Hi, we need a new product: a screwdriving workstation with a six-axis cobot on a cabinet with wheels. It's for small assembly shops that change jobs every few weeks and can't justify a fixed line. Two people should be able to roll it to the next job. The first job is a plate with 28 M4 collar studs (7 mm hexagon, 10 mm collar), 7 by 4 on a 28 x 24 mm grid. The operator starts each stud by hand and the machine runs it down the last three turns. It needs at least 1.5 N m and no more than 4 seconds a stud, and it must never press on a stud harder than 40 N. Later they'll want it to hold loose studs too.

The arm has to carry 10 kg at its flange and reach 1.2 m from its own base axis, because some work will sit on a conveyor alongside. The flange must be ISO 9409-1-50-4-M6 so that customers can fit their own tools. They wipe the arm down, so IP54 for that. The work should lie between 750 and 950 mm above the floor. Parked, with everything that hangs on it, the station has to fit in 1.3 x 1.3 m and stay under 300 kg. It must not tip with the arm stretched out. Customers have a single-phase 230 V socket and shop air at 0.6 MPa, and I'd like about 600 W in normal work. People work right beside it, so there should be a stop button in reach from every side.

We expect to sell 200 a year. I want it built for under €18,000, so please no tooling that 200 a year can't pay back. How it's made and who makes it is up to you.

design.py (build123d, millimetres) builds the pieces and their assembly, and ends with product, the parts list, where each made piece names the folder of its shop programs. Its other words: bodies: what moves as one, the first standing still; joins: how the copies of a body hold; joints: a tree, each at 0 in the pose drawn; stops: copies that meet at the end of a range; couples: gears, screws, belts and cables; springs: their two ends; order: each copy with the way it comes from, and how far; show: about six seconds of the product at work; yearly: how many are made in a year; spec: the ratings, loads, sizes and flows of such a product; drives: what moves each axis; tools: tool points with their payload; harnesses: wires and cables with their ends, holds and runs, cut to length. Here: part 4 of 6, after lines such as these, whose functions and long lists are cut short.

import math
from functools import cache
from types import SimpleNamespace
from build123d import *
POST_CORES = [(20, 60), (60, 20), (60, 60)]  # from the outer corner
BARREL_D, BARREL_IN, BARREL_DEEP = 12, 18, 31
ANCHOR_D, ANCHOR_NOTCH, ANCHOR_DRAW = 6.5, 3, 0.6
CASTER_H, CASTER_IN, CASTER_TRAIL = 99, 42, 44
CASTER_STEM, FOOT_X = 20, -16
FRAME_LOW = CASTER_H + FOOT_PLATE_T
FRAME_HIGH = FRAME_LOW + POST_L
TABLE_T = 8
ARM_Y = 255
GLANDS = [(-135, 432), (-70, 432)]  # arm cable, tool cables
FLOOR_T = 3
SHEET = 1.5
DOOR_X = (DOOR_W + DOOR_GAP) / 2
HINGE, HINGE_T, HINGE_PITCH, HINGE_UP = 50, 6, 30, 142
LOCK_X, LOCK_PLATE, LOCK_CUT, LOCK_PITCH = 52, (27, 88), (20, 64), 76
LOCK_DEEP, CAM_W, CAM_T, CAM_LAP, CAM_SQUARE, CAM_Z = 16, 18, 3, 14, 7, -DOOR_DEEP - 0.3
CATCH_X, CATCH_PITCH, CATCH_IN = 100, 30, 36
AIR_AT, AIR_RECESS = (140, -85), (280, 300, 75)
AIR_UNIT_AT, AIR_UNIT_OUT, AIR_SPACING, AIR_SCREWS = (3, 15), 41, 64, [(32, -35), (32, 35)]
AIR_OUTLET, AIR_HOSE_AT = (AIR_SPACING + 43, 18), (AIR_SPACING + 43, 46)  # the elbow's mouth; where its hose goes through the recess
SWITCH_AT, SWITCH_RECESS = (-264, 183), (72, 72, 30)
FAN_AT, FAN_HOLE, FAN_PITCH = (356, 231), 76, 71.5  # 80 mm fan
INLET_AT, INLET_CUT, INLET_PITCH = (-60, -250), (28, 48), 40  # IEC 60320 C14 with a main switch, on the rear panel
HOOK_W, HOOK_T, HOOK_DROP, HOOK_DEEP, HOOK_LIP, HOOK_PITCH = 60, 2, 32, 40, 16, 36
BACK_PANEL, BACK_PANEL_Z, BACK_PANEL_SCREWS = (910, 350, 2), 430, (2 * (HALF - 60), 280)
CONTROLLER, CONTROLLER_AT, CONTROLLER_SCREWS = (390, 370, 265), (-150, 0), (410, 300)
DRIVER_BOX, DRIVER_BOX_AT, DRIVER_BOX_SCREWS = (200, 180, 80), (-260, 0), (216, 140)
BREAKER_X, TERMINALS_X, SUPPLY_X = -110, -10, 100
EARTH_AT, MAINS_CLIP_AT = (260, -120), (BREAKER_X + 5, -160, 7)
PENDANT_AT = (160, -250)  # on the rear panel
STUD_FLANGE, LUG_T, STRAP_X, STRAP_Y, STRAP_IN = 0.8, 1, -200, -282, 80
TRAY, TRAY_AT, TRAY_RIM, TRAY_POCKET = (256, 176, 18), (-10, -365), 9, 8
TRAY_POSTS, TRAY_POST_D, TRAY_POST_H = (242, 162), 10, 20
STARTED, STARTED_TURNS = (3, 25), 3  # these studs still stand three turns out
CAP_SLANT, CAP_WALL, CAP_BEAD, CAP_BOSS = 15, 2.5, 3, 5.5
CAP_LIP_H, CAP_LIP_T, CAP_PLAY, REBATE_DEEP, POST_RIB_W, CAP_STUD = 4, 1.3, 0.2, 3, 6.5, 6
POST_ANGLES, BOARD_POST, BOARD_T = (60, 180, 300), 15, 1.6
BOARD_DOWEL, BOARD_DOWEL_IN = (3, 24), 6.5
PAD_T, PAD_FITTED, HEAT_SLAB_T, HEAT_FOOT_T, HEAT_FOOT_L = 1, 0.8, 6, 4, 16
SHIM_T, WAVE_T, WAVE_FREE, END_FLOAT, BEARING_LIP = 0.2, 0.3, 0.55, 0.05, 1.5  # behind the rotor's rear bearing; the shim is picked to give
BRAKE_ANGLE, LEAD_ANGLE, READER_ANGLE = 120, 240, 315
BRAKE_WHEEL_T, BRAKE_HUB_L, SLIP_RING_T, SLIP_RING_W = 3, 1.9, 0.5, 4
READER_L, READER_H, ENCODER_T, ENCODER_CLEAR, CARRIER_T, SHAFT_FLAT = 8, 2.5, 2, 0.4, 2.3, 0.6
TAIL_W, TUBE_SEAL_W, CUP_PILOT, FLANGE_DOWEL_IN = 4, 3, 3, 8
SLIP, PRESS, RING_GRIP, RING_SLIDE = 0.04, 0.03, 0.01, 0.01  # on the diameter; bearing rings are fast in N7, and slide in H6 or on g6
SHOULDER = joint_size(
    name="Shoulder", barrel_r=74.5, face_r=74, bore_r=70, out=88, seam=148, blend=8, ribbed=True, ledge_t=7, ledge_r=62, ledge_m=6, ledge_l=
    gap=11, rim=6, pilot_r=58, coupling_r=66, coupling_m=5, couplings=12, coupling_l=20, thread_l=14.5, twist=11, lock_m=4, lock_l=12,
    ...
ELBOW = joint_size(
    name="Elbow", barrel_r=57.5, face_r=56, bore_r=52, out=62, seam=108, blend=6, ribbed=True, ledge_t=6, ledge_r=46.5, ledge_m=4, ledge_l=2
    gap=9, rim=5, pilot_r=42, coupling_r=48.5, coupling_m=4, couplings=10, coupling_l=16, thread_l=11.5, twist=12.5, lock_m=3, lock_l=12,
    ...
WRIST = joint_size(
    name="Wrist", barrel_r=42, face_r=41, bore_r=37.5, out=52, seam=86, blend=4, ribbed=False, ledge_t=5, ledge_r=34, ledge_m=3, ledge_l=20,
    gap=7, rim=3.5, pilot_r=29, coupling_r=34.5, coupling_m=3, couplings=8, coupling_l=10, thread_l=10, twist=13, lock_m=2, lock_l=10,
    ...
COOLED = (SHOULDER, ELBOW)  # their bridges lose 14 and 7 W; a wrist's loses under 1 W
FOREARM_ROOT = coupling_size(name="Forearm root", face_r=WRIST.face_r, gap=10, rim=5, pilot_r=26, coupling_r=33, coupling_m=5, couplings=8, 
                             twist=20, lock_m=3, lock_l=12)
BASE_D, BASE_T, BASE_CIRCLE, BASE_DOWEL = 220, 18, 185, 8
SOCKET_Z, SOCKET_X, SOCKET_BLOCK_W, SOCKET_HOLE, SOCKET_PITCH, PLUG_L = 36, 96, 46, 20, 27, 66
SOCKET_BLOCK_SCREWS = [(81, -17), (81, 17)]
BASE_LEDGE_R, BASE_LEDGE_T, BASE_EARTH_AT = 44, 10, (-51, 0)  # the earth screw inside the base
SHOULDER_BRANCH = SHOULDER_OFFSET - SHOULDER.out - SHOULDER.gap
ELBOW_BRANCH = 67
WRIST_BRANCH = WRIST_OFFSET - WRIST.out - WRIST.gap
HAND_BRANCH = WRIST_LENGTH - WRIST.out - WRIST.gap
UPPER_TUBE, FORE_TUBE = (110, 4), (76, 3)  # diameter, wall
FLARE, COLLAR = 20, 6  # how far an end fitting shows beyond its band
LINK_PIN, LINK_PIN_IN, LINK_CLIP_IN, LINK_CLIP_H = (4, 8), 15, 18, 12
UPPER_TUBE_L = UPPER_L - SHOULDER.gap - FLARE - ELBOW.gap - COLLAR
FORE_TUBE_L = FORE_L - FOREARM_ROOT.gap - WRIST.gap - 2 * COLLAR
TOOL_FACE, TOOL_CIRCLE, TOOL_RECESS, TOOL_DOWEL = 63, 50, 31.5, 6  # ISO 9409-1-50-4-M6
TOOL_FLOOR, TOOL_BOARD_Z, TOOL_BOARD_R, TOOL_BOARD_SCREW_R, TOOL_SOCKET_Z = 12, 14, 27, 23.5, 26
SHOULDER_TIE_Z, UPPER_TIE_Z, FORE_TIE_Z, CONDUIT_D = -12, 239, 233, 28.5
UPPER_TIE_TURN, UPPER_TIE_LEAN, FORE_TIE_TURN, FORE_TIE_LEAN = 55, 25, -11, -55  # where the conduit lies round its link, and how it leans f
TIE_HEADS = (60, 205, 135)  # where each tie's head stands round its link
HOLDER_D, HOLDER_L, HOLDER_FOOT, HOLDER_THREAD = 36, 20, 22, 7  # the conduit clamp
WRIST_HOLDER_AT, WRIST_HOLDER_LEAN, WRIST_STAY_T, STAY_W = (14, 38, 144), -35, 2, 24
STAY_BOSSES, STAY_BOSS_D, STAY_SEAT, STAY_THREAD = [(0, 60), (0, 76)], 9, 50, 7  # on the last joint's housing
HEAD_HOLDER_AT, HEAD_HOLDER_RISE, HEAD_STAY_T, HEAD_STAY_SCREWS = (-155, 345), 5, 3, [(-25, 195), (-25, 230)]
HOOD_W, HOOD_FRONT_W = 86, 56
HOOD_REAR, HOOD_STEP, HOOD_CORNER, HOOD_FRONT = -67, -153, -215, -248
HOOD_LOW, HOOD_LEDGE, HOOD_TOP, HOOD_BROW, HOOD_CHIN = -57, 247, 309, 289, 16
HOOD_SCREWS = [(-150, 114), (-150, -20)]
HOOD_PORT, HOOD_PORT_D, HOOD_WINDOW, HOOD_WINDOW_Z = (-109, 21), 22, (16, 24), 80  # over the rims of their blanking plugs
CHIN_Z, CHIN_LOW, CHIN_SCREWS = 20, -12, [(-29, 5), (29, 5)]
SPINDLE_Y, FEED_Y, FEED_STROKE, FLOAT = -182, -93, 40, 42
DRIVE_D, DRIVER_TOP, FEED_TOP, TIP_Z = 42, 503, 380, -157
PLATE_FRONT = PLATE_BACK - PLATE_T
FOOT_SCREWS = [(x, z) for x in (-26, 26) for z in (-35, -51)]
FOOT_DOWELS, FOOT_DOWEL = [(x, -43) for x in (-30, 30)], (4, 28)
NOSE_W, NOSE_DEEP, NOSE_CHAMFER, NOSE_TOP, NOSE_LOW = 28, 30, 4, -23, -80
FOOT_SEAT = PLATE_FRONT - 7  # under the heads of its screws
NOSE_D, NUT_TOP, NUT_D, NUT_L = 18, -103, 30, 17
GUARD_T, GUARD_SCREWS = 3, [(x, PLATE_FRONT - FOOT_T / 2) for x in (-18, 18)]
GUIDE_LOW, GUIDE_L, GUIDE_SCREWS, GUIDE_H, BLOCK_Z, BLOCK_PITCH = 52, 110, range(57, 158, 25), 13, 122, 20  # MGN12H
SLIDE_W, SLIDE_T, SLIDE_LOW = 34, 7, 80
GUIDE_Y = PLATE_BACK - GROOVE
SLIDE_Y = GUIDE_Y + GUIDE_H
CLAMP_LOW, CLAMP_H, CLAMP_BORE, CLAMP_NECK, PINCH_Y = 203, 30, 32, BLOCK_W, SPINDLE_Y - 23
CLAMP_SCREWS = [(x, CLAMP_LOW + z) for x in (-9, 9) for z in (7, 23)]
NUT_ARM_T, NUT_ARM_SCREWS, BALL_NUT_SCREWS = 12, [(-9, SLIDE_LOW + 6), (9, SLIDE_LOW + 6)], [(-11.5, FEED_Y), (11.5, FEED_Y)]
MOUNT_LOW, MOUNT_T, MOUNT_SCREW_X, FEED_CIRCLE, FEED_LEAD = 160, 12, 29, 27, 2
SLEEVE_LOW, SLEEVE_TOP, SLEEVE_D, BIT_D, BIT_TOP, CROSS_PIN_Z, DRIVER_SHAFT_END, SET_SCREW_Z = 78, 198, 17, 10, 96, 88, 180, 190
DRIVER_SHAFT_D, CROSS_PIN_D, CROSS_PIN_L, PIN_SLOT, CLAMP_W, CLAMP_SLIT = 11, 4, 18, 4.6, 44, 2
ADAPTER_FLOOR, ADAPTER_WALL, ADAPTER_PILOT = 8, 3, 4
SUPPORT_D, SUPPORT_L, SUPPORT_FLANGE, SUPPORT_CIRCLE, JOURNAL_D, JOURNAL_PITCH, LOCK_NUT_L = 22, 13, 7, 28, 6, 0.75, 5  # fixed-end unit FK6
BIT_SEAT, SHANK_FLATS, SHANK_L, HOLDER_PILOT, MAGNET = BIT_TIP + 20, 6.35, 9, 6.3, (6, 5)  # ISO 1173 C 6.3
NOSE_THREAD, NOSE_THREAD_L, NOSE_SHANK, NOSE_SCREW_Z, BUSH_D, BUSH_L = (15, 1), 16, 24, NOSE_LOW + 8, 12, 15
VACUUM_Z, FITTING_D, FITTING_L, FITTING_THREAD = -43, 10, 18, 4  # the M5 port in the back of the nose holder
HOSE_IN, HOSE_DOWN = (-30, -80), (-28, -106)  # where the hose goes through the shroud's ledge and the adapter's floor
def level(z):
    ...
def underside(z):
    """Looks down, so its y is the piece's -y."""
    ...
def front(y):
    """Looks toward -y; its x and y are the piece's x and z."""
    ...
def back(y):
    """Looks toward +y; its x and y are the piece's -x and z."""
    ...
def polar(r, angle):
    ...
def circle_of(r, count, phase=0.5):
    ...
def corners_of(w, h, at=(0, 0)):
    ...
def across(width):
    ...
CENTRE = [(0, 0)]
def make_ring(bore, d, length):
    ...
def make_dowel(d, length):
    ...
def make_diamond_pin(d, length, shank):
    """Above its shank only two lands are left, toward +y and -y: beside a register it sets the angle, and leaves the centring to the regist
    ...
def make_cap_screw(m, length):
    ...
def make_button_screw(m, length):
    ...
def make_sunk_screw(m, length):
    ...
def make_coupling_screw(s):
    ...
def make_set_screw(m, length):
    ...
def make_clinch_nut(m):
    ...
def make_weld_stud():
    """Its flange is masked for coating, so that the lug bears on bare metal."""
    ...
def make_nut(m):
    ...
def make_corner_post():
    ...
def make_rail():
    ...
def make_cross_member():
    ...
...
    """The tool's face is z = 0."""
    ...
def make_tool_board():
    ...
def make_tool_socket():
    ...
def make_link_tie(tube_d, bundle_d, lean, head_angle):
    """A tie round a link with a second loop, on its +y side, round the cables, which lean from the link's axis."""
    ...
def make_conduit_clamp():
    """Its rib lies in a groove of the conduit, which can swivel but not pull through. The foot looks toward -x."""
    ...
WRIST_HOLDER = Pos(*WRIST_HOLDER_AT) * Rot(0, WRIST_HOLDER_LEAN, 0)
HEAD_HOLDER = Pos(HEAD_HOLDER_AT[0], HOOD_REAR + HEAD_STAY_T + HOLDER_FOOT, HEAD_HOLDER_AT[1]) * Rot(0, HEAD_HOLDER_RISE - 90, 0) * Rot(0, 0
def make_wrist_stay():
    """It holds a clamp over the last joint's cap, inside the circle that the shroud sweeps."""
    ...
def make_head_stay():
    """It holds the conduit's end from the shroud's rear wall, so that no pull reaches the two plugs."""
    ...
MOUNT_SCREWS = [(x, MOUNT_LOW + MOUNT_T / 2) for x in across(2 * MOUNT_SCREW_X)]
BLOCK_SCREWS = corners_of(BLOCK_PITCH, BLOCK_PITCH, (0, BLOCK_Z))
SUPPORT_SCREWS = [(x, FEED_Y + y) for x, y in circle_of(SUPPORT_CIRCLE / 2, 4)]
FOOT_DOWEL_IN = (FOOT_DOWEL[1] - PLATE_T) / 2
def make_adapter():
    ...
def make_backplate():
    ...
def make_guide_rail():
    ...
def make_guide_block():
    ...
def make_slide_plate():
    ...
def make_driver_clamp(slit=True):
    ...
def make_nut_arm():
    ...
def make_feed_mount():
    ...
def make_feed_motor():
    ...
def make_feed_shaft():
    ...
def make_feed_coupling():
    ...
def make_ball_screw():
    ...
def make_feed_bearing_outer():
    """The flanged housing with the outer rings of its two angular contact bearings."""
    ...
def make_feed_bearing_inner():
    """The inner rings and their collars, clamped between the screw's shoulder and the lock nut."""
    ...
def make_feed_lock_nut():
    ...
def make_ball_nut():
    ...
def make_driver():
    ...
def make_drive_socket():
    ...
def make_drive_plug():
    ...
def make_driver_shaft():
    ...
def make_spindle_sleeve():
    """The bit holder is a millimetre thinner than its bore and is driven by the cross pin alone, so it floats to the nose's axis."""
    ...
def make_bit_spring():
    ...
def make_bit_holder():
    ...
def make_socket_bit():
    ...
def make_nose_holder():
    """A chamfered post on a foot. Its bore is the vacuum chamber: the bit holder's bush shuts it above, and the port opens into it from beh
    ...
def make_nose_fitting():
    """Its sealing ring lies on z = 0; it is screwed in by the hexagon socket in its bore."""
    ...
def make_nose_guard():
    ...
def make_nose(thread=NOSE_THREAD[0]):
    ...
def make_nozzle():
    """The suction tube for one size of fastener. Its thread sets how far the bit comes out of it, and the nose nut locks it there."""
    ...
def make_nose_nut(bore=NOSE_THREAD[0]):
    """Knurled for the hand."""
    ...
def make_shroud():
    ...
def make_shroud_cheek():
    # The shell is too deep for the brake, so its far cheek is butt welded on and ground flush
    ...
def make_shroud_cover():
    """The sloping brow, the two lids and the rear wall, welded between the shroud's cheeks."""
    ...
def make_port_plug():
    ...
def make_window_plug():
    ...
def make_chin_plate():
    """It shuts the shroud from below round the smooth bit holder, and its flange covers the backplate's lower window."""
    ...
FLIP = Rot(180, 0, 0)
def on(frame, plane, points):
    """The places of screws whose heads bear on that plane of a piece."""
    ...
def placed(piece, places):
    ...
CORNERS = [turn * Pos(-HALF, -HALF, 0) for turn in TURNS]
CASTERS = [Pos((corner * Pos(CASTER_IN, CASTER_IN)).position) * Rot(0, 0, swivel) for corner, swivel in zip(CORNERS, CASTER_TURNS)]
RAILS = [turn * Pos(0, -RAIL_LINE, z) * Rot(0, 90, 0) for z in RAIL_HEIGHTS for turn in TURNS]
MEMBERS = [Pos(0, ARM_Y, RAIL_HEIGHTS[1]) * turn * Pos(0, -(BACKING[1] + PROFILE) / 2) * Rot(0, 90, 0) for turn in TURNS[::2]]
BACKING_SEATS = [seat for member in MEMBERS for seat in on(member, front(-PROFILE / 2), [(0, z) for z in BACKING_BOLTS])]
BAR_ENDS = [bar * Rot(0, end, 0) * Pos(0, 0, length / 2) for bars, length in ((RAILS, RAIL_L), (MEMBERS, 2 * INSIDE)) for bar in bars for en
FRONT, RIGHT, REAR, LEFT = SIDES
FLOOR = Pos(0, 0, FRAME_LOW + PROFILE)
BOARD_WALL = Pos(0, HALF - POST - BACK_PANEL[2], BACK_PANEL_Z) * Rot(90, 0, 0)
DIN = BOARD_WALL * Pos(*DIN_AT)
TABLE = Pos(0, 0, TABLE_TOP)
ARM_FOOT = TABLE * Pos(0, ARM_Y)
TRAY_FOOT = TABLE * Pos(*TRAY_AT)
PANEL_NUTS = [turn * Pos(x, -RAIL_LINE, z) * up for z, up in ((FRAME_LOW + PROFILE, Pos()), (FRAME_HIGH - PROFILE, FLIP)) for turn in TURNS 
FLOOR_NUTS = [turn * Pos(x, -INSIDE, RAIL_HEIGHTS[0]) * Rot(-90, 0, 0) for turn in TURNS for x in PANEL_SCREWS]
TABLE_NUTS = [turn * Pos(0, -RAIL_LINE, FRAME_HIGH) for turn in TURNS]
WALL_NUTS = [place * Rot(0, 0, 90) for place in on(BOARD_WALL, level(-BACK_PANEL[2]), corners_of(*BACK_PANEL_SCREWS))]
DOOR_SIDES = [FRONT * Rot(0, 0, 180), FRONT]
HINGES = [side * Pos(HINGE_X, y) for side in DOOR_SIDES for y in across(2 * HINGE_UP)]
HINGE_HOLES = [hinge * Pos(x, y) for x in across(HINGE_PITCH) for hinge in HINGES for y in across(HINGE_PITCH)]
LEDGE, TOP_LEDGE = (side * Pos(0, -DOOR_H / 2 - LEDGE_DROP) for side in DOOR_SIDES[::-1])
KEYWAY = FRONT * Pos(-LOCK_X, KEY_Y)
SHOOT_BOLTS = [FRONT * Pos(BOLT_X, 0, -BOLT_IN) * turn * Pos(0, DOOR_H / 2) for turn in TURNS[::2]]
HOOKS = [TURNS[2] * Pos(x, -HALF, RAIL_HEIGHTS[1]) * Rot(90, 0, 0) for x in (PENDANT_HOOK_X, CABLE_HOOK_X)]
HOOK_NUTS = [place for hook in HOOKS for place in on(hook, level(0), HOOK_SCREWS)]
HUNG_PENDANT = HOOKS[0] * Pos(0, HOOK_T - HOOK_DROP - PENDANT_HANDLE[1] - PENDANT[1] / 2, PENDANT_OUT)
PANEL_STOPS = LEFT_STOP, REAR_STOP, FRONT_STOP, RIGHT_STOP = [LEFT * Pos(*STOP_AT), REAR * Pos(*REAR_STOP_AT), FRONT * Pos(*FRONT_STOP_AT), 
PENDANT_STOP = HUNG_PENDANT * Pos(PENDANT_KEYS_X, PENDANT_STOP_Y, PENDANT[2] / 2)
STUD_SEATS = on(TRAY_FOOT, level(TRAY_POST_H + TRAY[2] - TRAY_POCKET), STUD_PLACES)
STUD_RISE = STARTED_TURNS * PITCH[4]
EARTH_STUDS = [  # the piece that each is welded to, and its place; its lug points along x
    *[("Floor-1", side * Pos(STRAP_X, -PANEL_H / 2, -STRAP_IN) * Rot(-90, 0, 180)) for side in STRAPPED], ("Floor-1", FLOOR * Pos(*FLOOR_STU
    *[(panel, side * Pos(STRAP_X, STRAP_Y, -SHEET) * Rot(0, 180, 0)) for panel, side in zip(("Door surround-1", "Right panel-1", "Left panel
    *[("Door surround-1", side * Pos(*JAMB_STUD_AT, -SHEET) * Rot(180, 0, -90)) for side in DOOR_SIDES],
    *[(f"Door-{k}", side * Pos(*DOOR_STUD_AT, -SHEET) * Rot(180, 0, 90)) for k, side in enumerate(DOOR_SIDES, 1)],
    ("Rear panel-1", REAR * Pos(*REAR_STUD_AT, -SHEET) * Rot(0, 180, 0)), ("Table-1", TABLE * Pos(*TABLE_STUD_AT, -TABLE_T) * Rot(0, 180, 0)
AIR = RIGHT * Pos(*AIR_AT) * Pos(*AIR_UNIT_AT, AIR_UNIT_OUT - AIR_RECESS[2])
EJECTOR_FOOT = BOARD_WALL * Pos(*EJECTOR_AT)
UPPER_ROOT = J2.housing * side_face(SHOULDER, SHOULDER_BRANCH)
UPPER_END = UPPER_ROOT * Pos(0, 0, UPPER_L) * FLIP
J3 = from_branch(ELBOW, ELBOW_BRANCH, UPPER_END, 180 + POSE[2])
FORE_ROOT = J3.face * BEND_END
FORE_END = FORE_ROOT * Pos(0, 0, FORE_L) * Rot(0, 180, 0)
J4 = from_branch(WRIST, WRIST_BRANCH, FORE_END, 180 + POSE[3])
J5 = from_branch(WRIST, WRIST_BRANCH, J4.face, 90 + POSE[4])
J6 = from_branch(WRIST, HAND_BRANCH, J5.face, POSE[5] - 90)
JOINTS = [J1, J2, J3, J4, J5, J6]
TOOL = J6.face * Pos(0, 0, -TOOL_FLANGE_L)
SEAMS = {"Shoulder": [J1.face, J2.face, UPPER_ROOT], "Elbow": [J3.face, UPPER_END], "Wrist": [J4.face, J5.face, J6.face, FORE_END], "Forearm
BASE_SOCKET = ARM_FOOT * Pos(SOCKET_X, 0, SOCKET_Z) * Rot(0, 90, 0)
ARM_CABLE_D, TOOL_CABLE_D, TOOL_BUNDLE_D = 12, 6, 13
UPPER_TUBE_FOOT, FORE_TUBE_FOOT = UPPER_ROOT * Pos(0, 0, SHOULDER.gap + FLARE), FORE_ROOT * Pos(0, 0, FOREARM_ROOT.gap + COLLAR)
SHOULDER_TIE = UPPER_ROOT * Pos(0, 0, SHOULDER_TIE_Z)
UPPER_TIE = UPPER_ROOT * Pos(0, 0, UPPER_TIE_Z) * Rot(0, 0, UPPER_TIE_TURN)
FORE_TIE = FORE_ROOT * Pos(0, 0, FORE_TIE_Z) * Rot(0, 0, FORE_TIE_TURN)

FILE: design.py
CONDUIT_CLAMPS = WRIST_CLAMP, HEAD_CLAMP = [J6.housing * WRIST_HOLDER, TOOL * HEAD_HOLDER]

HOSE_GROMMETS = RECESS_GROMMET, HEAD_GROMMET = [AIR * Pos(*AIR_HOSE_AT, -AIR_UNIT_OUT), TOOL * Pos(*HOSE_IN, HOOD_LEDGE)]
SPINDLE_AXIS, FEED_AXIS = TOOL * Pos(0, SPINDLE_Y), TOOL * Pos(0, FEED_Y)
DRIVE_TOPS = [SPINDLE_AXIS * Pos(0, 0, DRIVER_TOP), FEED_AXIS * Pos(0, 0, FEED_TOP)]


def in_housing(s, plane=Plane.XY, points=CENTRE):
    return [place for j in JOINTS if j.size is s for place in on(j.housing, plane, points)]


def in_output(s, plane=Plane.XY, points=CENTRE):
    return [place for j in JOINTS if j.size is s for place in on(j.output, plane, points)]


def at_seams(s, plane, points=CENTRE):
    return [place for face in SEAMS[s.name] for place in on(face, plane, points)]


def at_locks(s):
    return [face * place for face in SEAMS[s.name] for place in lock_places(s)]


def at_tube_ends(foot, length, inward):
    return [foot * Pos(0, 0, z) for z in (inward, length - inward)]


def grommet_places(bus):
    return [place for size, *_, place in BUS_GROMMETS if size == bus]


SOLENOIDS = [j.housing * solenoid_place(j.size) for j in JOINTS]
BUS_GROMMETS = [(bus, j, end, j.housing * Pos(x, 0, j.size.board_z))
                for j in JOINTS for bus, end, x in (("Flange" if j is J6 else j.size.tube_bus, "tube", 0), (j.size.side_bus, "side", j.size.side_r))]
LINK_PINS = [end * Location(link_side(tube, side)) * Pos(0, 0, -LINK_PIN[1] - 0.1)
             for foot, tube, length, side in ((UPPER_TUBE_FOOT, UPPER_TUBE, UPPER_TUBE_L, 1), (FORE_TUBE_FOOT, FORE_TUBE, FORE_TUBE_L, -1)) for end in at_tube_ends(foot, length, LINK_PIN_IN)]

if __name__ == "__main__":
    L, M, S, ROOT = SHOULDER, ELBOW, WRIST, FOREARM_ROOT
    assembly = Compound(children=[
        *placed(make_corner_post(), [c * Pos(0, 0, FRAME_LOW) for c in CORNERS]),  # Corner post
        *placed(make_rail(), RAILS),  # Rail
        *placed(make_cross_member(), MEMBERS),  # Cross member
        *placed(make_anchor(), BAR_ENDS[: 2 * len(RAILS)]),  # Anchor
        *placed(make_anchor(90), BAR_ENDS[2 * len(RAILS) :]),  # Cross anchor
        *placed(make_barrel_nut(), [end * Pos(0, 0, -BARREL_IN) for end in BAR_ENDS]),  # Barrel nut
        *placed(make_anchor_screw(), [end * Pos(0, ANCHOR_NOTCH - ANCHOR_D / 2 - ANCHOR_DRAW, -BARREL_IN) * Rot(90, 0, 0) for end in BAR_ENDS]),  # Anchor screw
        *placed(make_t_nut(), PANEL_NUTS + FLOOR_NUTS + TABLE_NUTS + WALL_NUTS + HOOK_NUTS),  # T-nut
        Pos(0, ARM_Y, FRAME_HIGH) * make_backing_plate(),  # Backing plate-1
        *placed(make_ring(8.4, 16, 1.6), BACKING_SEATS),  # Backing washer
        *placed(make_cap_screw(8, 55), [seat * Pos(0, 0, 1.6) for seat in BACKING_SEATS]),  # Backing bolt
        Pos(0, 0, FRAME_HIGH) * make_table(),  # Table-1
        *placed(make_sunk_screw(8, 25), on(TABLE, level(0), TABLE_CORNER_SCREWS)),  # Post screw
        *placed(make_sunk_screw(8, 25), [c * Pos(*p, CASTER_H) * FLIP for c in CORNERS for p in POST_CORES]),  # Post screw
        *placed(make_sunk_screw(6, 18), on(TABLE, level(0), TABLE_EDGE_SCREWS)),  # Table screw
        *placed(make_caster_plate(), [c * Pos(0, 0, CASTER_H) for c in CORNERS]),  # Caster plate
        *placed(make_nut(12), [c * Pos(CASTER_IN, CASTER_IN, FRAME_LOW) for c in CORNERS]),  # Caster nut
        *placed(make_caster_stem(), CASTERS),  # Caster stem
        *placed(make_caster_body(), CASTERS),  # Caster body
        *placed(make_caster_wheel(), CASTERS),  # Caster wheel
        *placed(make_caster_foot(), [c * Pos(FOOT_X, 0) for c in CASTERS]),  # Caster foot
        *placed(make_caster_thumbwheel(), [c * Pos(FOOT_X, 0) for c in CASTERS]),  # Caster thumbwheel
        FLOOR * make_floor(),  # Floor-1
        BOARD_WALL * make_electrical_panel(),  # Electrical panel-1
        FRONT * make_door_surround(),  # Door surround-1
        RIGHT * make_right_panel(),  # Right panel-1
        REAR * make_rear_panel(),  # Rear panel-1
        LEFT * make_left_panel(),  # Left panel-1
        *placed(make_service_cover(), [REAR, LEFT]),  # Service cover
        *placed(make_button_screw(4, 8), [p for side in (REAR, LEFT) for p in on(side, level(SHEET), HATCH_SCREWS)]),  # Cover screw
        *placed(make_clinch_nut(4), [p * FLIP for side in (REAR, LEFT) for p in on(side, level(-SHEET), HATCH_SCREWS)]),  # Cover clinch nut
        *placed(make_stop_switch(), PANEL_STOPS),  # Stop switch
        *placed(make_stop_mushroom(), PANEL_STOPS),  # Stop mushroom
        *placed(make_gland_nut(22), [stop * Pos(0, 0, -SHEET) for stop in PANEL_STOPS]),  # Stop nut
        *placed(make_pendant_hook(), HOOKS),  # Pendant hook
        HUNG_PENDANT * make_pendant(),  # Pendant-1
        HUNG_PENDANT * make_pendant_screen(),  # Pendant screen-1
        PENDANT_STOP * make_stop_mushroom(),  # Pendant mushroom-1
        *placed(make_button_screw(6, 12), [p * Pos(0, 0, t) for nuts, t in ((PANEL_NUTS, SHEET), (FLOOR_NUTS, FLOOR_T), (WALL_NUTS, BACK_PANEL[2]), (HOOK_NUTS, HOOK_T)) for p in nuts]),  # Panel screw
        *placed(make_door(), [side * Pos(DOOR_X, 0) for side in DOOR_SIDES]),  # Door
        *placed(make_hinge_leaf(1), HINGES),  # Hinge frame leaf
        *placed(make_hinge_leaf(-1), HINGES),  # Hinge door leaf
        *placed(make_sunk_screw(5, 14), [p * Pos(0, 0, HINGE_T) for p in HINGE_HOLES]),  # Hinge screw
        *placed(make_nut(5), [p * Pos(0, 0, -SHEET) * FLIP for p in HINGE_HOLES]),  # Hinge nut
        FRONT * Pos(-LOCK_X, 0) * make_flush_lock(),  # Flush lock-1
        KEYWAY * make_lock_barrel(),  # Lock barrel-1
        KEYWAY * Pos(0, 0, CAM_Z) * make_lock_cam(),  # Lock cam-1
        KEYWAY * Pos(0, 0, CAM_Z - CAM_T) * FLIP * make_button_screw(5, 8),  # Cam screw-1
        *placed(make_bolt_case(), SHOOT_BOLTS),  # Bolt case
        *placed(make_shoot_bolt(), SHOOT_BOLTS),  # Shoot bolt
        FRONT * Pos(LOCK_X, 0) * make_flush_pull(),  # Flush pull-1
        *placed(make_nut(4), on(FRONT, underside(-SHEET), corners_of(2 * LOCK_X, LOCK_PITCH))),  # Handle nut
        *placed(make_catch_ledge(), [LEDGE, TOP_LEDGE]),  # Catch ledge
        *placed(make_magnetic_catch(), [LEDGE * Pos(x, 0) for x in across(2 * CATCH_X)]),  # Magnetic catch
        *placed(make_button_screw(3, 6), on(LEDGE, back(3), CATCH_SCREWS) + on(REAR, level(3), INLET_SCREWS)),  # Small screw
        RIGHT * Pos(*AIR_AT, -SHEET - AIR_RECESS[2]) * Rot(0, 180, 0) * make_air_recess(),  # Air recess-1
        RIGHT * Pos(*SWITCH_AT, -SHEET - SWITCH_RECESS[2]) * FLIP * make_square_recess(),  # Square recess-1
        AIR * make_air_unit(),  # Air unit-1
        *placed(make_sight_glass(), [AIR, AIR * Pos(AIR_SPACING, 0)]),  # Sight glass
        AIR * make_air_knob(),  # Air knob-1
        AIR * make_air_drain(),  # Air drain-1
        AIR * make_gauge(),  # Gauge-1
        AIR * make_gauge_dial(),  # Gauge dial-1
        AIR * make_air_inlet(),  # Air inlet-1
        AIR * make_air_elbow(),  # Air elbow-1
        *placed(make_hose_grommet(), HOSE_GROMMETS),  # Hose grommet
        EJECTOR_FOOT * make_ejector(),  # Ejector-1
        *placed(make_button_screw(5, 8), on(AIR, underside(-AIR_UNIT_OUT - SHEET), AIR_SCREWS) + on(FLOOR, level(2), CONTROLLER_HOLES)),  # Unit screw
        RIGHT * Pos(*FAN_AT, -SHEET) * make_fan(),  # Fan-1
        *placed(make_button_screw(4, 10), on(RIGHT, level(0), FAN_SCREWS)),  # Fan screw
        *placed(make_button_screw(4, 8), on(BOARD_WALL, level(2), DRIVER_BOX_HOLES + EJECTOR_HOLES) + on(BOARD_WALL, level(1), DIN_HOLES)),  # Fixing screw
        *placed(make_clinch_nut(3), on(LEDGE, front(-SHEET), CATCH_SCREWS) + [p * FLIP for p in on(REAR, level(-SHEET), INLET_SCREWS)]),  # Small clinch nut
        *placed(make_clinch_nut(4), [p * FLIP for p in on(BOARD_WALL, level(-BACK_PANEL[2]), DRIVER_BOX_HOLES + DIN_HOLES + EJECTOR_HOLES)]),  # Panel clinch nut
        *placed(make_clinch_nut(5), [p * FLIP for p in on(FLOOR, level(-FLOOR_T), CONTROLLER_HOLES)]),  # Floor clinch nut
        BOARD_WALL * Pos(*EARTH_AT, -BACK_PANEL[2]) * make_dowel(4, 10),  # Earth stud-1
        *placed(make_weld_stud(), [place for _, place in EARTH_STUDS]),  # Earth weld stud
        *placed(make_nut(4), [place * Pos(0, 0, STUD_FLANGE + LUG_T) for _, place in EARTH_STUDS] + on(BOARD_WALL, level(LUG_T), [EARTH_AT])),  # Earth nut
        DIN * Pos(*MAINS_CLIP_AT) * make_cable_clip(),  # Cable clip-1
        REAR * Pos(*PENDANT_AT) * make_pendant_socket(),  # Pendant socket-1
        REAR * Pos(*PENDANT_AT) * make_pendant_plug(),  # Pendant plug-1
        FLOOR * Pos(*CONTROLLER_AT) * make_control_box(CONTROLLER, CONTROLLER_SCREWS, 5),  # Arm controller-1
        BOARD_WALL * Pos(*DRIVER_BOX_AT) * make_control_box(DRIVER_BOX, DRIVER_BOX_SCREWS, 4),  # Driver controller-1
        DIN * make_din_rail(),  # DIN rail-1
        DIN * Pos(BREAKER_X, 0) * make_din_unit(36, 82, 72),  # Breaker-1
        DIN * Pos(TERMINALS_X, 0) * make_din_unit(84, 60, 46),  # Terminal block-1
        DIN * Pos(SUPPLY_X, 0) * make_din_unit(35, 90, 58),  # Power supply-1
        REAR * Pos(*INLET_AT) * make_mains_inlet(),  # Mains inlet-1
        TABLE * Pos(*GLANDS[0]) * make_gland(ARM_CABLE_D + 0.2),  # Arm cable gland-1
        TABLE * Pos(*GLANDS[1]) * make_gland(TOOL_BUNDLE_D),  # Tool cable gland-1
        *placed(make_gland_nut(), on(TABLE, level(-TABLE_T), GLANDS) + on(REAR, level(-SHEET), [PENDANT_AT])),  # Gland nut
        *placed(make_tray_post(), on(TRAY_FOOT, level(0), corners_of(*TRAY_POSTS))),  # Tray post
        TRAY_FOOT * Pos(0, 0, TRAY_POST_H) * make_tray(),  # Tray-1
        *placed(make_cap_screw(4, 40), on(TRAY_FOOT, level(TRAY_POST_H + TRAY[2] - 4.5), corners_of(*TRAY_POSTS))),  # Tray screw
        *placed(make_collar_stud(), [seat * Pos(0, 0, STUD_RISE * (k in STARTED)) for k, seat in enumerate(STUD_SEATS, 1)]),  # Collar stud
        ARM_FOOT * make_base(),  # Base-1
        ARM_FOOT * Pos(*BASE_EARTH_AT, BASE_LEDGE_T + LUG_T) * make_cap_screw(5, 10),  # Base earth screw-1
        *placed(make_cap_screw(10, 45), on(ARM_FOOT, level(BASE_T), BASE_BOLTS)),  # Base bolt
        *placed(make_dowel(BASE_DOWEL, 20), on(ARM_FOOT, level(-TABLE_T), BASE_DOWELS)),  # Base dowel
        ARM_FOOT * make_socket_block(),  # Socket block-1
        *placed(make_cap_screw(4, 20), on(ARM_FOOT, underside(6), SOCKET_BLOCK_SCREWS)),  # Socket block screw
        BASE_SOCKET * make_base_socket(),  # Base socket-1
        *placed(make_cap_screw(3, 8), on(ARM_FOOT, Plane.YZ.offset(SOCKET_X + 2.5), SOCKET_SCREWS)),  # Socket screw
        BASE_SOCKET * make_base_plug(),  # Base plug-1
        *placed(make_housing(L, SHOULDER_BRANCH), in_housing(L)),  # Shoulder housing
        J3.housing * make_housing(M, ELBOW_BRANCH),  # Elbow housing-1
        *placed(make_housing(S, WRIST_BRANCH), [J4.housing, J5.housing]),  # Wrist housing
        J6.housing * make_housing(S, HAND_BRANCH, STAY_BOSSES),  # Hand housing-1
        *placed(make_cap(L), in_housing(L)),  # Shoulder cap
        *placed(make_cap_gasket(L), in_housing(L, slanted(L.seam, CAP_SLANT))),  # Shoulder cap gasket
        *placed(make_seam_ring(L), in_housing(L)),  # Shoulder seam ring
        *placed(make_band(L), at_seams(L, level(0.15))),  # Shoulder band
        *placed(make_coupling_screw(L), at_seams(L, level(L.rim), coupling_holes(L))),  # Shoulder coupling screw
        *placed(make_set_screw(L.lock_m, L.lock_l), at_locks(L)),  # Shoulder lock screw
        *placed(make_output_flange(L), in_output(L)),  # Shoulder output flange
        *placed(make_cap_screw(L.inner_m, L.inner_l), in_output(L, underside(flange_screw_seat(L)), inner_holes(L))),  # Shoulder flange screw
        *placed(make_diamond_pin(L.inner_m, L.inner_dowel_l, FLANGE_DOWEL_IN), in_output(L, level(-FLANGE_DOWEL_IN), inner_dowels(L))),  # Shoulder flange dowel
        *placed(make_cable_tube(L), in_output(L, level(L.tube_z))),  # Shoulder cable tube
        *placed(make_lip_seal(L.journal_d, L.tube_seal_d, TUBE_SEAL_W), in_housing(L, level(L.spline_z - TUBE_SEAL_W))),  # Shoulder tube seal
        *placed(make_tube_bearing(L, outer=False), in_output(L, level(L.tail_z))),  # Shoulder tube bearing inner
        *placed(make_tube_bearing(L, outer=True), in_housing(L, level(L.tail_z))),  # Shoulder tube bearing outer
        *placed(make_roller_inner(L), in_output(L)),  # Shoulder roller bearing inner
        *placed(make_roller_outer(L), in_housing(L)),  # Shoulder roller bearing outer
        *placed(make_cap_screw(L.ring_m, L.outer_l), in_housing(L, underside(L.ring_m), outer_holes(L))),  # Shoulder bearing screw
        *placed(make_gear_case(L), in_housing(L)),  # Shoulder gear case
        *placed(make_flexspline(L), in_output(L, level(L.roller_w))),  # Shoulder flexspline
        *placed(make_circular_spline(L), in_housing(L, level(L.spline_z))),  # Shoulder circular spline
        *placed(make_wave_generator(L), in_housing(L, level(L.spline_z))),  # Shoulder wave generator
        *placed(make_cap_screw(L.ring_m, L.spline_l), in_housing(L, level(L.spline_top), spline_holes(L))),  # Shoulder spline screw
        *placed(make_diamond_pin(L.ring_m, L.spline_dowel_l, L.spline_dowel_l - L.spline_w), in_housing(L, level(L.spline_top - L.spline_dowel_l), spline_dowels(L))),  # Shoulder spline dowel
        *placed(make_motor_case(L), in_housing(L)),  # Shoulder motor case
        *placed(make_cap_screw(L.ledge_m, L.ledge_l), in_housing(L, level(L.ledge_top), ledge_holes(L))),  # Shoulder housing screw
        *placed(make_lip_seal(L.ball_bore, L.seal_d, L.seal_w), in_housing(L, level(L.wall_z))),  # Shoulder lip seal
        *placed(make_stator(L), in_housing(L, level(L.stator_z))),  # Shoulder stator
        *placed(make_rotor(L), in_housing(L, level(L.stator_z + 1))),  # Shoulder rotor
        *placed(make_rotor_shaft(L), in_housing(L)),  # Shoulder rotor shaft
        *placed(make_ball_inner(L), in_housing(L, Plane.XY, [(0, 0, L.front_bearing_z), (0, 0, L.rear_bearing_z)])),  # Shoulder ball bearing inner
        *placed(make_ball_outer(L), in_housing(L, Plane.XY, [(0, 0, L.front_bearing_z), (0, 0, L.rear_bearing_z)])),  # Shoulder ball bearing outer
        *placed(make_shim(L), in_housing(L, level(L.shim_z))),  # Shoulder shim
        *placed(make_wave_washer(L), in_housing(L, level(L.shim_z + SHIM_T))),  # Shoulder wave washer
        *placed(make_rear_plate(L), in_housing(L)),  # Shoulder rear plate
        *placed(make_brake_wheel(L), in_housing(L, brake_wheel_place(L))),  # Shoulder brake wheel
        *placed(make_brake_solenoid(L), in_housing(L, solenoid_place(L))),  # Shoulder brake solenoid
        *placed(make_brake_pin(L), in_housing(L, solenoid_place(L))),  # Shoulder brake pin
        *placed(make_ring(L.ball_bore - 0.05, L.ball_bore + 2 * SLIP_RING_T + 0.2, SLIP_RING_W), in_housing(L, level(L.carrier_z - 0.2 - SLIP_RING_W))),  # Shoulder tolerance ring
        *placed(make_encoder_hub(L), in_housing(L, level(L.carrier_z))),  # Shoulder encoder hub
        *placed(make_motor_encoder_ring(L), in_housing(L, level(L.ring_z))),  # Shoulder motor encoder ring
        *placed(make_lead_bush(L), in_housing(L, level(L.plate_top), [polar(L.lead_r, LEAD_ANGLE)])),  # Shoulder grommet
        *placed(make_output_encoder_ring(L), in_output(L, level(L.ring_z + ENCODER_CLEAR))),  # Shoulder output encoder ring
        *placed(make_hex_post(BOARD_POST, 12), in_housing(L, level(L.plate_top), post_places(L))),  # Shoulder board post
        *placed(make_heat_block(L), in_housing(L)),  # Shoulder heat block
        *placed(make_gap_pad(L), in_housing(L, level(L.board_z - PAD_FITTED))),  # Shoulder gap pad
        *placed(make_drive_board(L), in_housing(L, level(L.board_z))),  # Shoulder board
        *placed(make_hex_post(L.cap_post, CAP_STUD), in_housing(L, level(L.rib_top), cap_places(L))),  # Shoulder cap post
        *placed(make_cap(M), in_housing(M)),  # Elbow cap
        *placed(make_cap_gasket(M), in_housing(M, slanted(M.seam, CAP_SLANT))),  # Elbow cap gasket
        *placed(make_seam_ring(M), in_housing(M)),  # Elbow seam ring
        *placed(make_band(M), at_seams(M, level(0.15))),  # Elbow band
        *placed(make_coupling_screw(M), at_seams(M, level(M.rim), coupling_holes(M))),  # Elbow coupling screw
        *placed(make_set_screw(M.lock_m, M.lock_l), at_locks(M)),  # Elbow lock screw
        *placed(make_output_flange(M), in_output(M)),  # Elbow output flange
        *placed(make_cap_screw(M.inner_m, M.inner_l), in_output(M, underside(flange_screw_seat(M)), inner_holes(M))),  # Elbow flange screw
        *placed(make_diamond_pin(M.inner_m, M.inner_dowel_l, FLANGE_DOWEL_IN), in_output(M, level(-FLANGE_DOWEL_IN), inner_dowels(M))),  # Elbow flange dowel
        *placed(make_cable_tube(M), in_output(M, level(M.tube_z))),  # Elbow cable tube
        *placed(make_lip_seal(M.journal_d, M.tube_seal_d, TUBE_SEAL_W), in_housing(M, level(M.spline_z - TUBE_SEAL_W))),  # Elbow tube seal
        *placed(make_tube_bearing(M, outer=False), in_output(M, level(M.tail_z))),  # Elbow tube bearing inner
        *placed(make_tube_bearing(M, outer=True), in_housing(M, level(M.tail_z))),  # Elbow tube bearing outer
        *placed(make_roller_inner(M), in_output(M)),  # Elbow roller bearing inner
        *placed(make_roller_outer(M), in_housing(M)),  # Elbow roller bearing outer
        *placed(make_cap_screw(M.ring_m, M.outer_l), in_housing(M, underside(M.ring_m), outer_holes(M))),  # Elbow bearing screw
        *placed(make_gear_case(M), in_housing(M)),  # Elbow gear case
        *placed(make_flexspline(M), in_output(M, level(M.roller_w))),  # Elbow flexspline
        *placed(make_circular_spline(M), in_housing(M, level(M.spline_z))),  # Elbow circular spline
        *placed(make_wave_generator(M), in_housing(M, level(M.spline_z))),  # Elbow wave generator
        *placed(make_cap_screw(M.ring_m, M.spline_l), in_housing(M, level(M.spline_top), spline_holes(M))),  # Elbow spline screw
        *placed(make_diamond_pin(M.ring_m, M.spline_dowel_l, M.spline_dowel_l - M.spline_w), in_housing(M, level(M.spline_top - M.spline_dowel_l), spline_dowels(M))),  # Elbow spline dowel
        *placed(make_motor_case(M), in_housing(M)),  # Elbow motor case
        *placed(make_cap_screw(M.ledge_m, M.ledge_l), in_housing(M, level(M.ledge_top), ledge_holes(M))),  # Elbow housing screw
        *placed(make_lip_seal(M.ball_bore, M.seal_d, M.seal_w), in_housing(M, level(M.wall_z))),  # Elbow lip seal
        *placed(make_stator(M), in_housing(M, level(M.stator_z))),  # Elbow stator
        *placed(make_rotor(M), in_housing(M, level(M.stator_z + 1))),  # Elbow rotor
        *placed(make_rotor_shaft(M), in_housing(M)),  # Elbow rotor shaft
        *placed(make_ball_inner(M), in_housing(M, Plane.XY, [(0, 0, M.front_bearing_z), (0, 0, M.rear_bearing_z)])),  # Elbow ball bearing inner
        *placed(make_ball_outer(M), in_housing(M, Plane.XY, [(0, 0, M.front_bearing_z), (0, 0, M.rear_bearing_z)])),  # Elbow ball bearing outer
        *placed(make_shim(M), in_housing(M, level(M.shim_z))),  # Elbow shim
        *placed(make_wave_washer(M), in_housing(M, level(M.shim_z + SHIM_T))),  # Elbow wave washer
        *placed(make_rear_plate(M), in_housing(M)),  # Elbow rear plate
        *placed(make_brake_wheel(M), in_housing(M, brake_wheel_place(M))),  # Elbow brake wheel
        *placed(make_brake_solenoid(M), in_housing(M, solenoid_place(M))),  # Elbow brake solenoid
        *placed(make_brake_pin(M), in_housing(M, solenoid_place(M))),  # Elbow brake pin
        *placed(make_ring(M.ball_bore - 0.05, M.ball_bore + 2 * SLIP_RING_T + 0.2, SLIP_RING_W), in_housing(M, level(M.carrier_z - 0.2 - SLIP_RING_W))),  # Elbow tolerance ring
        *placed(make_encoder_hub(M), in_housing(M, level(M.carrier_z))),  # Elbow encoder hub
        *placed(make_motor_encoder_ring(M), in_housing(M, level(M.ring_z))),  # Elbow motor encoder ring
        *placed(make_lead_bush(M), in_housing(M, level(M.plate_top), [polar(M.lead_r, LEAD_ANGLE)])),  # Elbow grommet

        *placed(make_output_encoder_ring(M), in_output(M, level(M.ring_z + ENCODER_CLEAR))),  # Elbow output encoder ring
        *placed(make_hex_post(BOARD_POST, 12), in_housing(M, level(M.plate_top), post_places(M))),  # Elbow board post
        *placed(make_heat_block(M), in_housing(M)),  # Elbow heat block
        *placed(make_gap_pad(M), in_housing(M, level(M.board_z - PAD_FITTED))),  # Elbow gap pad
        *placed(make_drive_board(M), in_housing(M, level(M.board_z))),  # Elbow board
        *placed(make_hex_post(M.cap_post, CAP_STUD), in_housing(M, level(M.rib_top), cap_places(M))),  # Elbow cap post
        *placed(make_cap(S), in_housing(S)),  # Wrist cap
        *placed(make_cap_gasket(S), in_housing(S, slanted(S.seam, CAP_SLANT))),  # Wrist cap gasket
        *placed(make_seam_ring(S), in_housing(S)),  # Wrist seam ring
        *placed(make_band(S), at_seams(S, level(0.15))),  # Wrist band
        *placed(make_coupling_screw(S), at_seams(S, level(S.rim), coupling_holes(S))),  # Wrist coupling screw
        *placed(make_set_screw(S.lock_m, S.lock_l), at_locks(S)),  # Wrist lock screw
        *placed(make_output_flange(S), in_output(S)),  # Wrist output flange
        *placed(make_cap_screw(S.inner_m, S.inner_l), in_output(S, underside(flange_screw_seat(S)), inner_holes(S))),  # Wrist flange screw
        *placed(make_diamond_pin(S.inner_m, S.inner_dowel_l, FLANGE_DOWEL_IN), in_output(S, level(-FLANGE_DOWEL_IN), inner_dowels(S))),  # Wrist flange dowel
        *placed(make_cable_tube(S), in_output(S, level(S.tube_z))),  # Wrist cable tube
        *placed(make_lip_seal(S.journal_d, S.tube_seal_d, TUBE_SEAL_W), in_housing(S, level(S.spline_z - TUBE_SEAL_W))),  # Wrist tube seal
        *placed(make_tube_bearing(S, outer=False), in_output(S, level(S.tail_z))),  # Wrist tube bearing inner
        *placed(make_tube_bearing(S, outer=True), in_housing(S, level(S.tail_z))),  # Wrist tube bearing outer
        *placed(make_roller_inner(S), in_output(S)),  # Wrist roller bearing inner
        *placed(make_roller_outer(S), in_housing(S)),  # Wrist roller bearing outer
        *placed(make_cap_screw(S.ring_m, S.outer_l), in_housing(S, underside(S.ring_m), outer_holes(S))),  # Wrist bearing screw
        *placed(make_gear_case(S), in_housing(S)),  # Wrist gear case
        *placed(make_flexspline(S), in_output(S, level(S.roller_w))),  # Wrist flexspline
        *placed(make_circular_spline(S), in_housing(S, level(S.spline_z))),  # Wrist circular spline
        *placed(make_wave_generator(S), in_housing(S, level(S.spline_z))),  # Wrist wave generator
        *placed(make_cap_screw(S.ring_m, S.spline_l), in_housing(S, level(S.spline_top), spline_holes(S))),  # Wrist spline screw
        *placed(make_diamond_pin(S.ring_m, S.spline_dowel_l, S.spline_dowel_l - S.spline_w), in_housing(S, level(S.spline_top - S.spline_dowel_l), spline_dowels(S))),  # Wrist spline dowel
        *placed(make_motor_case(S), in_housing(S)),  # Wrist motor case
        *placed(make_cap_screw(S.ledge_m, S.ledge_l), in_housing(S, level(S.ledge_top), ledge_holes(S))),  # Wrist housing screw
        *placed(make_lip_seal(S.ball_bore, S.seal_d, S.seal_w), in_housing(S, level(S.wall_z))),  # Wrist lip seal
        *placed(make_stator(S), in_housing(S, level(S.stator_z))),  # Wrist stator
        *placed(make_rotor(S), in_housing(S, level(S.stator_z + 1))),  # Wrist rotor
        *placed(make_rotor_shaft(S), in_housing(S)),  # Wrist rotor shaft
        *placed(make_ball_inner(S), in_housing(S, Plane.XY, [(0, 0, S.front_bearing_z), (0, 0, S.rear_bearing_z)])),  # Wrist ball bearing inner
        *placed(make_ball_outer(S), in_housing(S, Plane.XY, [(0, 0, S.front_bearing_z), (0, 0, S.rear_bearing_z)])),  # Wrist ball bearing outer
        *placed(make_shim(S), in_housing(S, level(S.shim_z))),  # Wrist shim
        *placed(make_wave_washer(S), in_housing(S, level(S.shim_z + SHIM_T))),  # Wrist wave washer
        *placed(make_rear_plate(S), in_housing(S)),  # Wrist rear plate
        *placed(make_brake_wheel(S), in_housing(S, brake_wheel_place(S))),  # Wrist brake wheel
        *placed(make_brake_solenoid(S), in_housing(S, solenoid_place(S))),  # Wrist brake solenoid
        *placed(make_brake_pin(S), in_housing(S, solenoid_place(S))),  # Wrist brake pin
        *placed(make_ring(S.ball_bore - 0.05, S.ball_bore + 2 * SLIP_RING_T + 0.2, SLIP_RING_W), in_housing(S, level(S.carrier_z - 0.2 - SLIP_RING_W))),  # Wrist tolerance ring
        *placed(make_encoder_hub(S), in_housing(S, level(S.carrier_z))),  # Wrist encoder hub
        *placed(make_motor_encoder_ring(S), in_housing(S, level(S.ring_z))),  # Wrist motor encoder ring
        *placed(make_lead_bush(S), in_housing(S, level(S.plate_top), [polar(S.lead_r, LEAD_ANGLE)])),  # Wrist grommet
        *placed(make_output_encoder_ring(S), in_output(S, level(S.ring_z + ENCODER_CLEAR))),  # Wrist output encoder ring
        *placed(make_hex_post(BOARD_POST, 12), in_housing(S, level(S.plate_top), post_places(S))),  # Wrist board post
        *placed(make_drive_board(S), in_housing(S, level(S.board_z))),  # Wrist board
        *placed(make_hex_post(S.cap_post, CAP_STUD), in_housing(S, level(S.rib_top), cap_places(S))),  # Wrist cap post
        *placed(make_cap_screw(2, 6), [p for s in (L, M, S) for p in in_housing(s, level(s.plate_top + 1.5), solenoid_holes(s))]),  # Solenoid screw
        *placed(make_cap_screw(3, 10), [p for s in COOLED for p in in_housing(s, level(s.plate_top + HEAT_FOOT_T), heat_screws(s))]),  # Heat block screw
        *placed(make_dowel(*BOARD_DOWEL), [p for s in (L, M, S) for p in in_housing(s, level(s.plate_top - BOARD_DOWEL_IN), board_dowels(s))]),  # Board dowel
        *placed(make_button_screw(3, 8), [p for s in (L, M, S) for p in in_housing(s, level(s.board_top), post_places(s))]),  # Board screw
        *placed(make_encoder_reader(), [j.housing * Pos(0, 0, j.size.board_z) * reader_place(j.size) for j in JOINTS]),  # Encoder reader
        *placed(make_bus_grommet("Heavy"), grommet_places("Heavy")),  # Heavy bus grommet
        *placed(make_bus_grommet("Light"), grommet_places("Light")),  # Light bus grommet
        *placed(make_bus_grommet("Flange"), grommet_places("Flange")),  # Flange bus grommet
        *placed(make_cap_screw(3, 8), [p for s in (L, M, S) for p in in_housing(s, level(s.top - CAP_BOSS + 2), cap_places(s))]),  # Cap screw
        UPPER_ROOT * make_end_fitting(L, UPPER_TUBE, FLARE, 1),  # Shoulder fitting-1
        UPPER_TUBE_FOOT * make_link_tube(UPPER_TUBE, UPPER_TUBE_L, 1),  # Upper arm tube-1
        UPPER_END * make_end_fitting(M, UPPER_TUBE, COLLAR, -1),  # Elbow fitting-1
        J3.face * make_elbow_bend(),  # Elbow bend-1
        FORE_ROOT * make_end_fitting(ROOT, FORE_TUBE, COLLAR, -1),  # Forearm root fitting-1
        FORE_ROOT * Pos(0, 0, 0.15) * make_band(ROOT),  # Forearm root band-1
        *placed(make_coupling_screw(ROOT), at_seams(ROOT, level(ROOT.rim), coupling_holes(ROOT))),  # Forearm root coupling screw
        *placed(make_set_screw(ROOT.lock_m, ROOT.lock_l), at_locks(ROOT)),  # Forearm root lock screw
        FORE_TUBE_FOOT * make_link_tube(FORE_TUBE, FORE_TUBE_L, -1),  # Forearm tube-1
        FORE_END * make_end_fitting(S, FORE_TUBE, COLLAR, -1),  # Forearm fitting-1
        *placed(make_dowel(*LINK_PIN), LINK_PINS),  # Link pin
        *placed(make_link_clip(UPPER_TUBE, "Heavy"), at_tube_ends(UPPER_TUBE_FOOT, UPPER_TUBE_L, LINK_CLIP_IN)),  # Upper arm clip
        *placed(make_link_clip(FORE_TUBE, "Light"), at_tube_ends(FORE_TUBE_FOOT, FORE_TUBE_L, LINK_CLIP_IN)),  # Forearm clip
        SHOULDER_TIE * make_link_tie(2 * L.face_r, TOOL_BUNDLE_D, 0, TIE_HEADS[0]),  # Shoulder tie-1
        UPPER_TIE * make_link_tie(UPPER_TUBE[0], CONDUIT_D, UPPER_TIE_LEAN, TIE_HEADS[1]),  # Upper arm tie-1
        FORE_TIE * make_link_tie(FORE_TUBE[0], CONDUIT_D, FORE_TIE_LEAN, TIE_HEADS[2]),  # Forearm tie-1
        J6.housing * make_wrist_stay(),  # Wrist stay-1
        TOOL * make_head_stay(),  # Head stay-1
        *placed(make_button_screw(4, 8), on(J6.housing, back(STAY_SEAT + WRIST_STAY_T), STAY_BOSSES) + [p * FLIP for p in on(TOOL, front(HOOD_REAR + HEAD_STAY_T), HEAD_STAY_SCREWS)]),  # Stay screw
        *placed(make_clinch_nut(4), on(TOOL, front(HOOD_REAR - SHEET), HEAD_STAY_SCREWS)),  # Stay clinch nut
        *placed(make_conduit_clamp(), CONDUIT_CLAMPS),  # Conduit clamp
        *placed(make_button_screw(5, 8), [c * Pos(-HOLDER_FOOT - t, 0, 0) * Rot(0, -90, 0) for c, t in zip(CONDUIT_CLAMPS, (WRIST_STAY_T, HEAD_STAY_T))]),  # Conduit clamp screw
        TOOL * make_tool_flange(),  # Tool flange-1
        TOOL * Pos(0, 0, TOOL_BOARD_Z) * make_tool_board(),  # Tool board-1
        *placed(make_button_screw(3, 6), on(TOOL, level(TOOL_BOARD_Z + BOARD_T), TOOL_BOARD_SCREWS)),  # Tool board screw
        TOOL * Location(back(TOOL_SOCKET_Y)) * Pos(0, TOOL_SOCKET_Z) * make_tool_socket(),  # Tool socket-1
        TOOL * make_adapter(),  # Adapter-1
        *placed(make_cap_screw(6, 16), on(TOOL, underside(-ADAPTER_FLOOR), TOOL_SCREWS)),  # Adapter screw
        TOOL * Pos(0, -TOOL_CIRCLE / 2, -ADAPTER_FLOOR) * make_dowel(TOOL_DOWEL, 14),  # Adapter dowel-1
        TOOL * make_backplate(),  # Backplate-1
        TOOL * make_nose_holder(),  # Nose holder-1
        *placed(make_cap_screw(5, 30), on(TOOL, front(FOOT_SEAT), FOOT_SCREWS)),  # Foot screw
        *placed(make_dowel(*FOOT_DOWEL), on(TOOL, back(PLATE_FRONT - FOOT_DOWEL_IN), FOOT_DOWELS)),  # Foot dowel
        TOOL * Pos(0, 0, NOSE_TOP) * make_nose_guard(),  # Nose guard-1
        *placed(make_button_screw(4, 10), on(TOOL, level(NOSE_TOP + GUARD_T), GUARD_SCREWS)),  # Guard screw
        SPINDLE_AXIS * make_nose(),  # Nose-1
        SPINDLE_AXIS * Pos((SLIP - NOSE_W) / 2, 0, NOSE_SCREW_Z) * Rot(0, -90, 0) * make_set_screw(4, 5),  # Nose screw-1
        SPINDLE_AXIS * Pos(0, 0, NUT_TOP) * make_nose_nut(),  # Nose nut-1
        SPINDLE_AXIS * make_nozzle(),  # Nozzle-1
        SPINDLE_AXIS * Pos(0, 0, NOSE_TOP - BUSH_L) * make_ring(BIT_D, BUSH_D + PRESS, BUSH_L),  # Nose bush-1
        TOOL * Location(back(PLATE_FRONT)) * Pos(0, VACUUM_Z) * make_nose_fitting(),  # Nose fitting-1
        TOOL * make_guide_rail(),  # Guide rail-1
        TOOL * make_guide_block(),  # Guide block-1
        *placed(make_cap_screw(3, 10), on(TOOL, back(GUIDE_Y + 3.5), [(0, z) for z in GUIDE_SCREWS])),  # Guide screw
        TOOL * make_slide_plate(),  # Slide plate-1
        *placed(make_cap_screw(3, 10), on(TOOL, back(SLIDE_Y + SLIDE_T), BLOCK_SCREWS) + on(TOOL, level(SLIDE_LOW + NUT_ARM_T + 4), BALL_NUT_SCREWS)),  # Slide screw
        TOOL * make_driver_clamp(),  # Driver clamp-1
        TOOL * make_nut_arm(),  # Nut arm-1
        *placed(make_cap_screw(4, 16), on(TOOL, back(SLIDE_Y + SLIDE_T), CLAMP_SCREWS) + on(TOOL, front(SLIDE_Y), NUT_ARM_SCREWS)),  # Clamp screw
        TOOL * Pos(CLAMP_W / 2 - 8, PINCH_Y, CLAMP_LOW + CLAMP_H / 2) * Rot(0, 90, 0) * make_cap_screw(5, 30),  # Pinch screw-1
        TOOL * make_feed_mount(),  # Feed mount-1
        *placed(make_cap_screw(5, 25), on(TOOL, front(PLATE_FRONT), MOUNT_SCREWS)),  # Mount screw
        FEED_AXIS * make_feed_motor(),  # Feed motor-1
        FEED_AXIS * make_feed_shaft(),  # Feed motor shaft-1
        *placed(make_cap_screw(3, 18), on(FEED_AXIS, underside(MOUNT_LOW), circle_of(FEED_CIRCLE / 2, 4))),  # Feed motor screw
        FEED_AXIS * Pos(0, 0, MOUNT_LOW - 30) * make_feed_coupling(),  # Feed coupling-1
        FEED_AXIS * make_ball_screw(),  # Ball screw-1
        FEED_AXIS * Pos(0, 0, SLIDE_LOW + NUT_ARM_T) * make_ball_nut(),  # Ball nut-1
        FEED_AXIS * make_feed_bearing_inner(),  # Feed bearing inner-1
        FEED_AXIS * make_feed_bearing_outer(),  # Feed bearing outer-1
        *placed(make_cap_screw(3, 10), on(TOOL, level(SUPPORT_FLANGE - 4), SUPPORT_SCREWS)),  # Feed bearing screw
        FEED_AXIS * Pos(0, 0, -SUPPORT_L) * make_feed_lock_nut(),  # Feed lock nut-1
        SPINDLE_AXIS * make_driver(),  # Driver-1
        SPINDLE_AXIS * make_driver_shaft(),  # Driver shaft-1
        *placed(make_drive_socket(), DRIVE_TOPS),  # Drive socket
        *placed(make_drive_plug(), DRIVE_TOPS),  # Drive plug
        SPINDLE_AXIS * make_spindle_sleeve(),  # Spindle sleeve-1
        SPINDLE_AXIS * Pos(0, -SLEEVE_D / 2, SET_SCREW_Z) * Rot(90, 0, 0) * make_set_screw(4, 4),  # Set screw-1
        SPINDLE_AXIS * Pos(0, 0, BIT_TOP) * make_bit_spring(),  # Bit spring-1
        SPINDLE_AXIS * make_bit_holder(),  # Bit holder-1
        SPINDLE_AXIS * Pos(0, 0, BIT_SEAT + SHANK_L) * make_dowel(*MAGNET),  # Bit magnet-1
        SPINDLE_AXIS * make_socket_bit(),  # Socket bit-1
        SPINDLE_AXIS * Pos(0, CROSS_PIN_L / 2, CROSS_PIN_Z) * Rot(90, 0, 0) * make_dowel(CROSS_PIN_D, CROSS_PIN_L),  # Cross pin-1
        TOOL * make_shroud(),  # Shroud-1
        TOOL * make_shroud_cheek(),  # Shroud cheek-1
        TOOL * make_shroud_cover(),  # Shroud cover-1
        *placed(make_port_plug(), [TOOL * Pos(x, *HOOD_PORT) * Rot(0, math.copysign(90, x), 0) for x in across(HOOD_W)]),  # Port plug
        TOOL * Location(front(HOOD_FRONT)) * Pos(0, HOOD_WINDOW_Z) * make_window_plug(),  # Window plug-1
        TOOL * make_chin_plate(),  # Chin plate-1
        *placed(make_button_screw(4, 10), on(TOOL, front(PLATE_FRONT - SHEET), CHIN_SCREWS)),  # Chin screw
        *placed(make_button_screw(4, 8), [TOOL * Pos(x, y, z) * Rot(0, math.copysign(90, x), 0) for x in across(HOOD_W) for y, z in HOOD_SCREWS]),  # Shroud screw
    ])
